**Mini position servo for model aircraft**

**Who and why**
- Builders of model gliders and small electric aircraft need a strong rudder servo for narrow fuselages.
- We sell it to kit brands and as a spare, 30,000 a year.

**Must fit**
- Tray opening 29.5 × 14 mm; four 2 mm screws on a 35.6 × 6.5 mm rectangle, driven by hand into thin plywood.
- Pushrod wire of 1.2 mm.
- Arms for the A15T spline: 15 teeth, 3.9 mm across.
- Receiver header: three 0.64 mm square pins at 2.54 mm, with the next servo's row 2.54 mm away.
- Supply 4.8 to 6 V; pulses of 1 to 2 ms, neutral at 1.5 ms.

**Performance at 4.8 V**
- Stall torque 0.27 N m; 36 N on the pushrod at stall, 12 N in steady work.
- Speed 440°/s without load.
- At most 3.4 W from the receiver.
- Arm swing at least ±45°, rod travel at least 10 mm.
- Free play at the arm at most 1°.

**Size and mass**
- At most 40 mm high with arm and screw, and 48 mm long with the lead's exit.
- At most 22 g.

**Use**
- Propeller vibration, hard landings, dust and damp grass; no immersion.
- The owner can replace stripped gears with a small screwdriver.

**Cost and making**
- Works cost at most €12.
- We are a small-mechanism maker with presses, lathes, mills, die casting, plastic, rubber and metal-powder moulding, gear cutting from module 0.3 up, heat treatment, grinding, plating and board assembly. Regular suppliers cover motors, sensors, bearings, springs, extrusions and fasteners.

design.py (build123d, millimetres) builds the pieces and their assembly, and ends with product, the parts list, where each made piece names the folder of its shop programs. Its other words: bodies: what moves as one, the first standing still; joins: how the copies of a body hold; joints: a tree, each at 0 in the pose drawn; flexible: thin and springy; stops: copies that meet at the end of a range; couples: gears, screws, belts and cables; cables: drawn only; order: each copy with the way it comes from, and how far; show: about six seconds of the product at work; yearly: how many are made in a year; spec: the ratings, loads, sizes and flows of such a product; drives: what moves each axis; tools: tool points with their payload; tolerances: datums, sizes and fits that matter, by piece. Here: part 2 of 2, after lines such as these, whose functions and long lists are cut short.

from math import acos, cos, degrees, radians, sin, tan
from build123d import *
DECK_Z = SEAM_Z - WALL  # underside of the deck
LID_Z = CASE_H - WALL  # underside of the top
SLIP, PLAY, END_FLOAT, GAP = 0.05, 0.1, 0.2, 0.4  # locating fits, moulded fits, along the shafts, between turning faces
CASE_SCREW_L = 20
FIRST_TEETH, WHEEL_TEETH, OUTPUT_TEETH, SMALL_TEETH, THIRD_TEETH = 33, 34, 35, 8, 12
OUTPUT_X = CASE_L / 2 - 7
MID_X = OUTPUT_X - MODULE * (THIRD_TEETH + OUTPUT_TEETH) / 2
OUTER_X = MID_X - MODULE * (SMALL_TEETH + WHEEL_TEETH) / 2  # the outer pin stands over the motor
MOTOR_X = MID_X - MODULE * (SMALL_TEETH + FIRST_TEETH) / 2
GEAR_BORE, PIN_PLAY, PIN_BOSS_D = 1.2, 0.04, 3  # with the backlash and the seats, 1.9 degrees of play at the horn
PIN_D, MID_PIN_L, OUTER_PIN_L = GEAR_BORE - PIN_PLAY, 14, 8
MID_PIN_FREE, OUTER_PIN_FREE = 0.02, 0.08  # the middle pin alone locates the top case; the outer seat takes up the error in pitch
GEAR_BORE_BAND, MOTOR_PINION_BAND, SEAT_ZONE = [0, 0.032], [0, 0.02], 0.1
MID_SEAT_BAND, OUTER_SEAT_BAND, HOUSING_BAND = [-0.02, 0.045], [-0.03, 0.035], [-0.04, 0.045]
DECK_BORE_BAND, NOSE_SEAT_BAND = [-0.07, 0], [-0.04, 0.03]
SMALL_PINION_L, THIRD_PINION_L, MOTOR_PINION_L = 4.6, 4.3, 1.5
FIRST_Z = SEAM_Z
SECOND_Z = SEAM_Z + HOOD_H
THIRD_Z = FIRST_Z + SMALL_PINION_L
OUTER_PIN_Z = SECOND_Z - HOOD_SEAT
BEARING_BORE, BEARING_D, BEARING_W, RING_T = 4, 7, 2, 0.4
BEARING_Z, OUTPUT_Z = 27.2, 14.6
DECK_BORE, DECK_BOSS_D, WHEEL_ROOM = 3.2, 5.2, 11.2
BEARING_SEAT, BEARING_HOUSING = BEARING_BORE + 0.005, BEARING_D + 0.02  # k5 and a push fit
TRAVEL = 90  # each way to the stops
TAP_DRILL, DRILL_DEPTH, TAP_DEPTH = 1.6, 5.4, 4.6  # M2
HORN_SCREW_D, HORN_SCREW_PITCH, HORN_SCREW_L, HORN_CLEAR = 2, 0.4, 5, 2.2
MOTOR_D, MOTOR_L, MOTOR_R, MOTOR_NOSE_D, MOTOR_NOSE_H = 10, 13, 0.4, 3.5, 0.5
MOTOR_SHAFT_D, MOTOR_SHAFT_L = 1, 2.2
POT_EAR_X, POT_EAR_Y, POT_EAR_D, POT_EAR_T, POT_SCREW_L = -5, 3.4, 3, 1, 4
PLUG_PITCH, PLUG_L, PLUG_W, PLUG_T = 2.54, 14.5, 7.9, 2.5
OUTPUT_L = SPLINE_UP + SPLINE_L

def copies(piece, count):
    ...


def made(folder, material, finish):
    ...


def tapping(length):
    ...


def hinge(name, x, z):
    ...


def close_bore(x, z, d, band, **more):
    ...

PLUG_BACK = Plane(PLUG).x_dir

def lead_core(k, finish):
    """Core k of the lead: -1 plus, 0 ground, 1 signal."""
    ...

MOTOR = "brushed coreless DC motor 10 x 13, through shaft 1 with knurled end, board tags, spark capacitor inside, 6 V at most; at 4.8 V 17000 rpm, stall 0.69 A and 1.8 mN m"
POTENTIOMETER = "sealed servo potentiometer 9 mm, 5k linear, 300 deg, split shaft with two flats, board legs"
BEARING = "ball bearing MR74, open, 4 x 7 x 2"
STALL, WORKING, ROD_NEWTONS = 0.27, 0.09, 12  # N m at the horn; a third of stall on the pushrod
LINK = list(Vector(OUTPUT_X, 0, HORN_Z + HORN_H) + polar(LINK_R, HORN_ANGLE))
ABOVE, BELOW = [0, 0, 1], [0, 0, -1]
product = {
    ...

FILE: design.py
    "pieces": {
        "Top case": made("top_case", "PA6-GF30", "#1c1816 plastic"),
        "Middle case": made("middle_case", "PA6-GF30", "#1c1816 plastic"),
        "Bottom cover": made("bottom_cover", "PA6-GF30", "#1c1816 plastic"),
        "Label": made("label", "PET", "#d5d8cc plastic"),
        "Grommet": made("grommet", "rubber NBR", "black rubber"),
        "Eyelet": made("eyelet", "brass C260", "brass"),
        "Motor pinion": made("motor_pinion", "brass C360", "brass"),
        "First wheel": made("first_wheel", "acetal (POM)", "white plastic"),
        "Small pinion": made("small_pinion", "case-hardening steel 16MnCr5", "steel"),
        "Second wheel": made("second_wheel", "brass C260", "brass"),
        "Third wheel": made("third_wheel", "steel DC01", "steel"),
        "Third pinion": made("third_pinion", "case-hardening steel 16MnCr5", "steel"),
        "Output gear": {**made("output_gear", "case-hardening steel 16MnCr5", "steel"),
                        "threads": [{"male": False, "d": HORN_SCREW_D, "pitch": HORN_SCREW_PITCH, "from": [0, 0, OUTPUT_L], "to": [0, 0, OUTPUT_L - TAP_DEPTH]}]},
        "Horn": made("horn", "PA6", "white plastic"),
        "Board": made("board", "FR4", "green"),
        "Insulating pad": made("insulating_pad", "foam", "dark grey foam"),
        "Strain relief": made("strain_relief", "TPE", "black rubber"),
        "Plug housing": made("plug_housing", "PA6", "#1c1816 plastic"),
        "Socket contact": {"bought": "crimp socket contact for 0.64 square pins, 2.54 pitch, 3 A", "material": "phosphor bronze", "finish": "tin", "grams": 0.06, "flexible": True},
        "Case screw": tapping(CASE_SCREW_L),
        "Potentiometer screw": tapping(POT_SCREW_L),
        "Horn screw": {"bought": "servo horn screw M2 x 5, wide domed head 5.7, cross recess, with locking patch", "material": "steel", "finish": "blackened steel",
                       "threads": [{"male": True, "d": HORN_SCREW_D, "pitch": HORN_SCREW_PITCH, "from": [0, 0, 0], "to": [0, 0, -HORN_SCREW_L]}]},
        "Middle pin": {"bought": f"hardened ground axle pin {PIN_D:.2f} x {MID_PIN_L}", "material": "bearing steel 100Cr6", "finish": "steel"},
        "Outer pin": {"bought": f"hardened ground axle pin {PIN_D:.2f} x {OUTER_PIN_L}", "material": "bearing steel 100Cr6", "finish": "steel"},
        "Bearing inner ring": {"bought": BEARING, "material": "bearing steel 100Cr6", "finish": "steel", "grams": 0.08},
        "Bearing outer ring": {"bought": BEARING, "material": "bearing steel 100Cr6", "finish": "steel", "grams": 0.17},
        "Motor can": {"bought": MOTOR, "material": "steel", "finish": "nickel", "grams": 4.1},
        "Motor rotor": {"bought": MOTOR, "material": "stainless steel", "finish": "steel", "grams": 0.1},
        "Potentiometer body": {"bought": POTENTIOMETER, "material": "PBT", "finish": "dark green plastic", "grams": 0.5},
        "Potentiometer shaft": {"bought": POTENTIOMETER, "material": "phosphor bronze", "finish": "bronze", "grams": 0.1},
    },
    "tolerances": {
        "Top case": {"features": [close_bore(OUTPUT_X, BEARING_Z + BEARING_W / 2, BEARING_HOUSING, HOUSING_BAND),
                                  close_bore(MID_X, LID_Z, PIN_D + MID_PIN_FREE, MID_SEAT_BAND, position=SEAT_ZONE),
                                  close_bore(OUTER_X, OUTER_PIN_Z + OUTER_PIN_L, PIN_D + OUTER_PIN_FREE, OUTER_SEAT_BAND, position=SEAT_ZONE)]},
        "Middle case": {"features": [close_bore(OUTPUT_X, DECK_Z, DECK_BORE, DECK_BORE_BAND),
                                     close_bore(MOTOR_X, DECK_Z + MOTOR_NOSE_H / 2, MOTOR_NOSE_D + SLIP, NOSE_SEAT_BAND, position=SEAT_ZONE)]},
        "Motor pinion": {"features": [close_bore(0, MOTOR_PINION_L / 2, MOTOR_SHAFT_D, MOTOR_PINION_BAND)]},
        "Small pinion": {"features": [close_bore(0, SMALL_PINION_L / 2, GEAR_BORE, GEAR_BORE_BAND)]},
        "Third pinion": {"features": [close_bore(0, THIRD_PINION_L / 2, GEAR_BORE, GEAR_BORE_BAND)]},
    },
    "bodies": {
        "case": ["Middle case-1"],
        "output": ["Output gear-1", "Bearing inner ring-1", "Horn-1", "Horn screw-1", "Potentiometer shaft-1"],
        "third gear": ["Third pinion-1", "Third wheel-1"],
        "second gear": ["Small pinion-2", "Second wheel-1"],
        "first gear": ["Small pinion-1", "First wheel-1"],
        "rotor": ["Motor rotor-1", "Motor pinion-1"],
    },
    "joins": [
        ["Motor can-1", "Middle case-1", "glue"],
        ["Motor can-1", "Board-1", "solder"],
        ["Potentiometer body-1", "Board-1", "solder"],
        ["Motor pinion-1", "Motor rotor-1", "press"],
        ["Middle pin-1", "Middle case-1", "press"],
        ["Outer pin-1", "Middle case-1", "press"],
        ["First wheel-1", "Small pinion-1", "press"],
        ["Second wheel-1", "Small pinion-2", "press"],
        ["Third wheel-1", "Third pinion-1", "press"],
        ["Bearing inner ring-1", "Output gear-1", "press"],
        ["Potentiometer shaft-1", "Output gear-1", "press"],  # keyed by its flats and sprung by its slit
        ["Horn-1", "Output gear-1", "press"],
        ["Label-1", "Top case-1", "glue"],
        ["Insulating pad-1", "Bottom cover-1", "glue"],
        *[[e, g, "press"] for e, g in zip(copies("Eyelet", 4), copies("Grommet", 4))],
        *[[c, "Plug housing-1", "snap"] for c in copies("Socket contact", 3)],  # each is crimped on its core first
    ],
    "joints": [
        {**hinge("output", OUTPUT_X, BEARING_Z), "range": [-TRAVEL, TRAVEL]},
        hinge("third gear", MID_X, THIRD_Z),
        hinge("second gear", OUTER_X, SECOND_Z),
        hinge("first gear", MID_X, FIRST_Z),
        hinge("rotor", MOTOR_X, DECK_Z),
    ],
    "stops": [{"joint": "output", "at": end, "between": ["Output gear-1", "Top case-1"]} for end in (-TRAVEL, TRAVEL)],
    "couples": [
        {"follows": "third gear", "drive": "output", "ratio": -OUTPUT_TEETH / THIRD_TEETH, "between": ["Third pinion-1", "Output gear-1"]},
        {"follows": "second gear", "drive": "third gear", "ratio": -WHEEL_TEETH / SMALL_TEETH, "between": ["Small pinion-2", "Third wheel-1"]},
        {"follows": "first gear", "drive": "second gear", "ratio": -WHEEL_TEETH / SMALL_TEETH, "between": ["Small pinion-1", "Second wheel-1"]},
        {"follows": "rotor", "drive": "first gear", "ratio": -FIRST_TEETH / SMALL_TEETH, "between": ["Motor pinion-1", "First wheel-1"]},
    ],
    # At 4.8 V: 1.8 mN m x 217 x 0.7 for bridge and gears = 0.27 N m; 17000 rpm / 217 = 0.13 s for 60 degrees
    "drives": [{"joint": "output", "by": ["Motor can-1", "Motor rotor-1"], "rated": WORKING, "peak": STALL, "speed": 440, "brake": False}],
    "tools": [{"on": "Horn-1", "at": LINK, "payload_kg": ROD_NEWTONS / 10}],
    # Supply: 4.8 to 6 V from the receiver, by the red and middle core to J1 (3 A contacts): 5 mA idle, at most 0.705 A, as U1 holds the motor to 0.7 A.
    # Logic: 3.3 V and 5 mA from the regulator U2 (50 mA).
    # Command: pulses of 1.5 ms at neutral and 0.01 ms more a degree, by the third core to J1 and the controller U1.
    # Motor: the bridge Q1 to Q4 (5.7 A, against the 0.7 A that U1 allows), by the motor's two tags in the board at M1.
    # Potentiometer: across the 3.3 V, its wiper to U1, by its three legs in the board at RV1.
    # There is no brake, fan or stop button: without pulses the bridge is off.
    "cables": [lead_core(-1, "red plastic"), lead_core(0, "black plastic"), lead_core(1, "black plastic")],
    "order": [
        {"put": ["Middle case-1"]},
        {"group": "motor", "steps": [{"put": ["Motor can-1", "Motor rotor-1"]}, {"put": ["Motor pinion-1"], "from": ABOVE, "travel": 4}]},
        {"put": ["@motor"], "from": BELOW, "travel": 20},
        {"put": ["Potentiometer body-1", "Potentiometer shaft-1"], "from": BELOW, "travel": 18},
        {"put": copies("Potentiometer screw", 2), "from": BELOW, "travel": 16},
        # board and strain relief go in together, on the lead; tags and legs are then soldered from below
        {"put": ["Board-1"], "from": BELOW, "travel": 5},
        {"put": ["Strain relief-1"], "from": BELOW, "travel": 7},
        {"put": ["Middle pin-1", "Outer pin-1"], "from": ABOVE, "travel": 9},
        {"group": "first", "steps": [{"put": ["Small pinion-1"]}, {"put": ["First wheel-1"], "from": BELOW, "travel": 3}]},
        {"put": ["@first"], "from": ABOVE, "travel": 12},
        {"group": "second", "steps": [{"put": ["Small pinion-2"]}, {"put": ["Second wheel-1"], "from": BELOW, "travel": 3}]},
        {"put": ["@second"], "from": ABOVE, "travel": 10},
        {"group": "third", "steps": [{"put": ["Third pinion-1"]}, {"put": ["Third wheel-1"], "from": BELOW, "travel": 3}]},
        {"put": ["@third"], "from": ABOVE, "travel": 8},
        {"group": "shaft", "steps": [{"put": ["Output gear-1"]}, {"put": ["Bearing inner ring-1", "Bearing outer ring-1"], "from": ABOVE, "travel": 8}]},
        {"put": ["@shaft"], "from": ABOVE, "travel": 16},  # tab toward the case's end, with the potentiometer's blade set along the case
        {"put": ["Top case-1"], "from": ABOVE, "travel": 18},
        {"group": "cover", "steps": [{"put": ["Bottom cover-1"]}, {"put": ["Insulating pad-1"], "from": ABOVE, "travel": 5}]},
        {"put": ["@cover"], "from": BELOW, "travel": 5},
        {"put": copies("Case screw", 4), "from": BELOW, "travel": 22},
        {"put": ["Plug housing-1"], "from": [-1, 0, 0], "travel": 5},
        {"put": copies("Socket contact", 3), "from": list(PLUG_BACK), "travel": PLUG_L},
        {"put": ["Label-1"], "from": ABOVE, "travel": 3},
        {"put": copies("Grommet", 4)[:2], "from": [-1, 0, 0], "travel": 6},
        {"put": copies("Grommet", 4)[2:], "from": [1, 0, 0], "travel": 6},
        {"put": copies("Eyelet", 4), "from": BELOW, "travel": 6},
        {"put": ["Horn-1"], "from": ABOVE, "travel": 5},  # with the servo calibrated and held at neutral
        {"put": ["Horn screw-1"], "from": ABOVE, "travel": 8},
    ],
    "show": [
        {"move": {"output": 50}, "seconds": 1},
        {"move": {"output": -50}, "seconds": 1.5},
        {"move": {"output": 85}, "seconds": 1.5},
        {"move": {"output": -85}, "seconds": 1.5},
        {"move": {"output": 0}, "seconds": 1},
    ],
    "spec": {
        "grams": 19,
        "volts": 4.8,
        "watts": 3.4,
        "loads": [{"joint": "output", "newton_metres": STALL}, {"on": "Horn-1", "newtons": 3 * ROD_NEWTONS, "way": [0, 1, 0], "at": LINK}],
    },
}
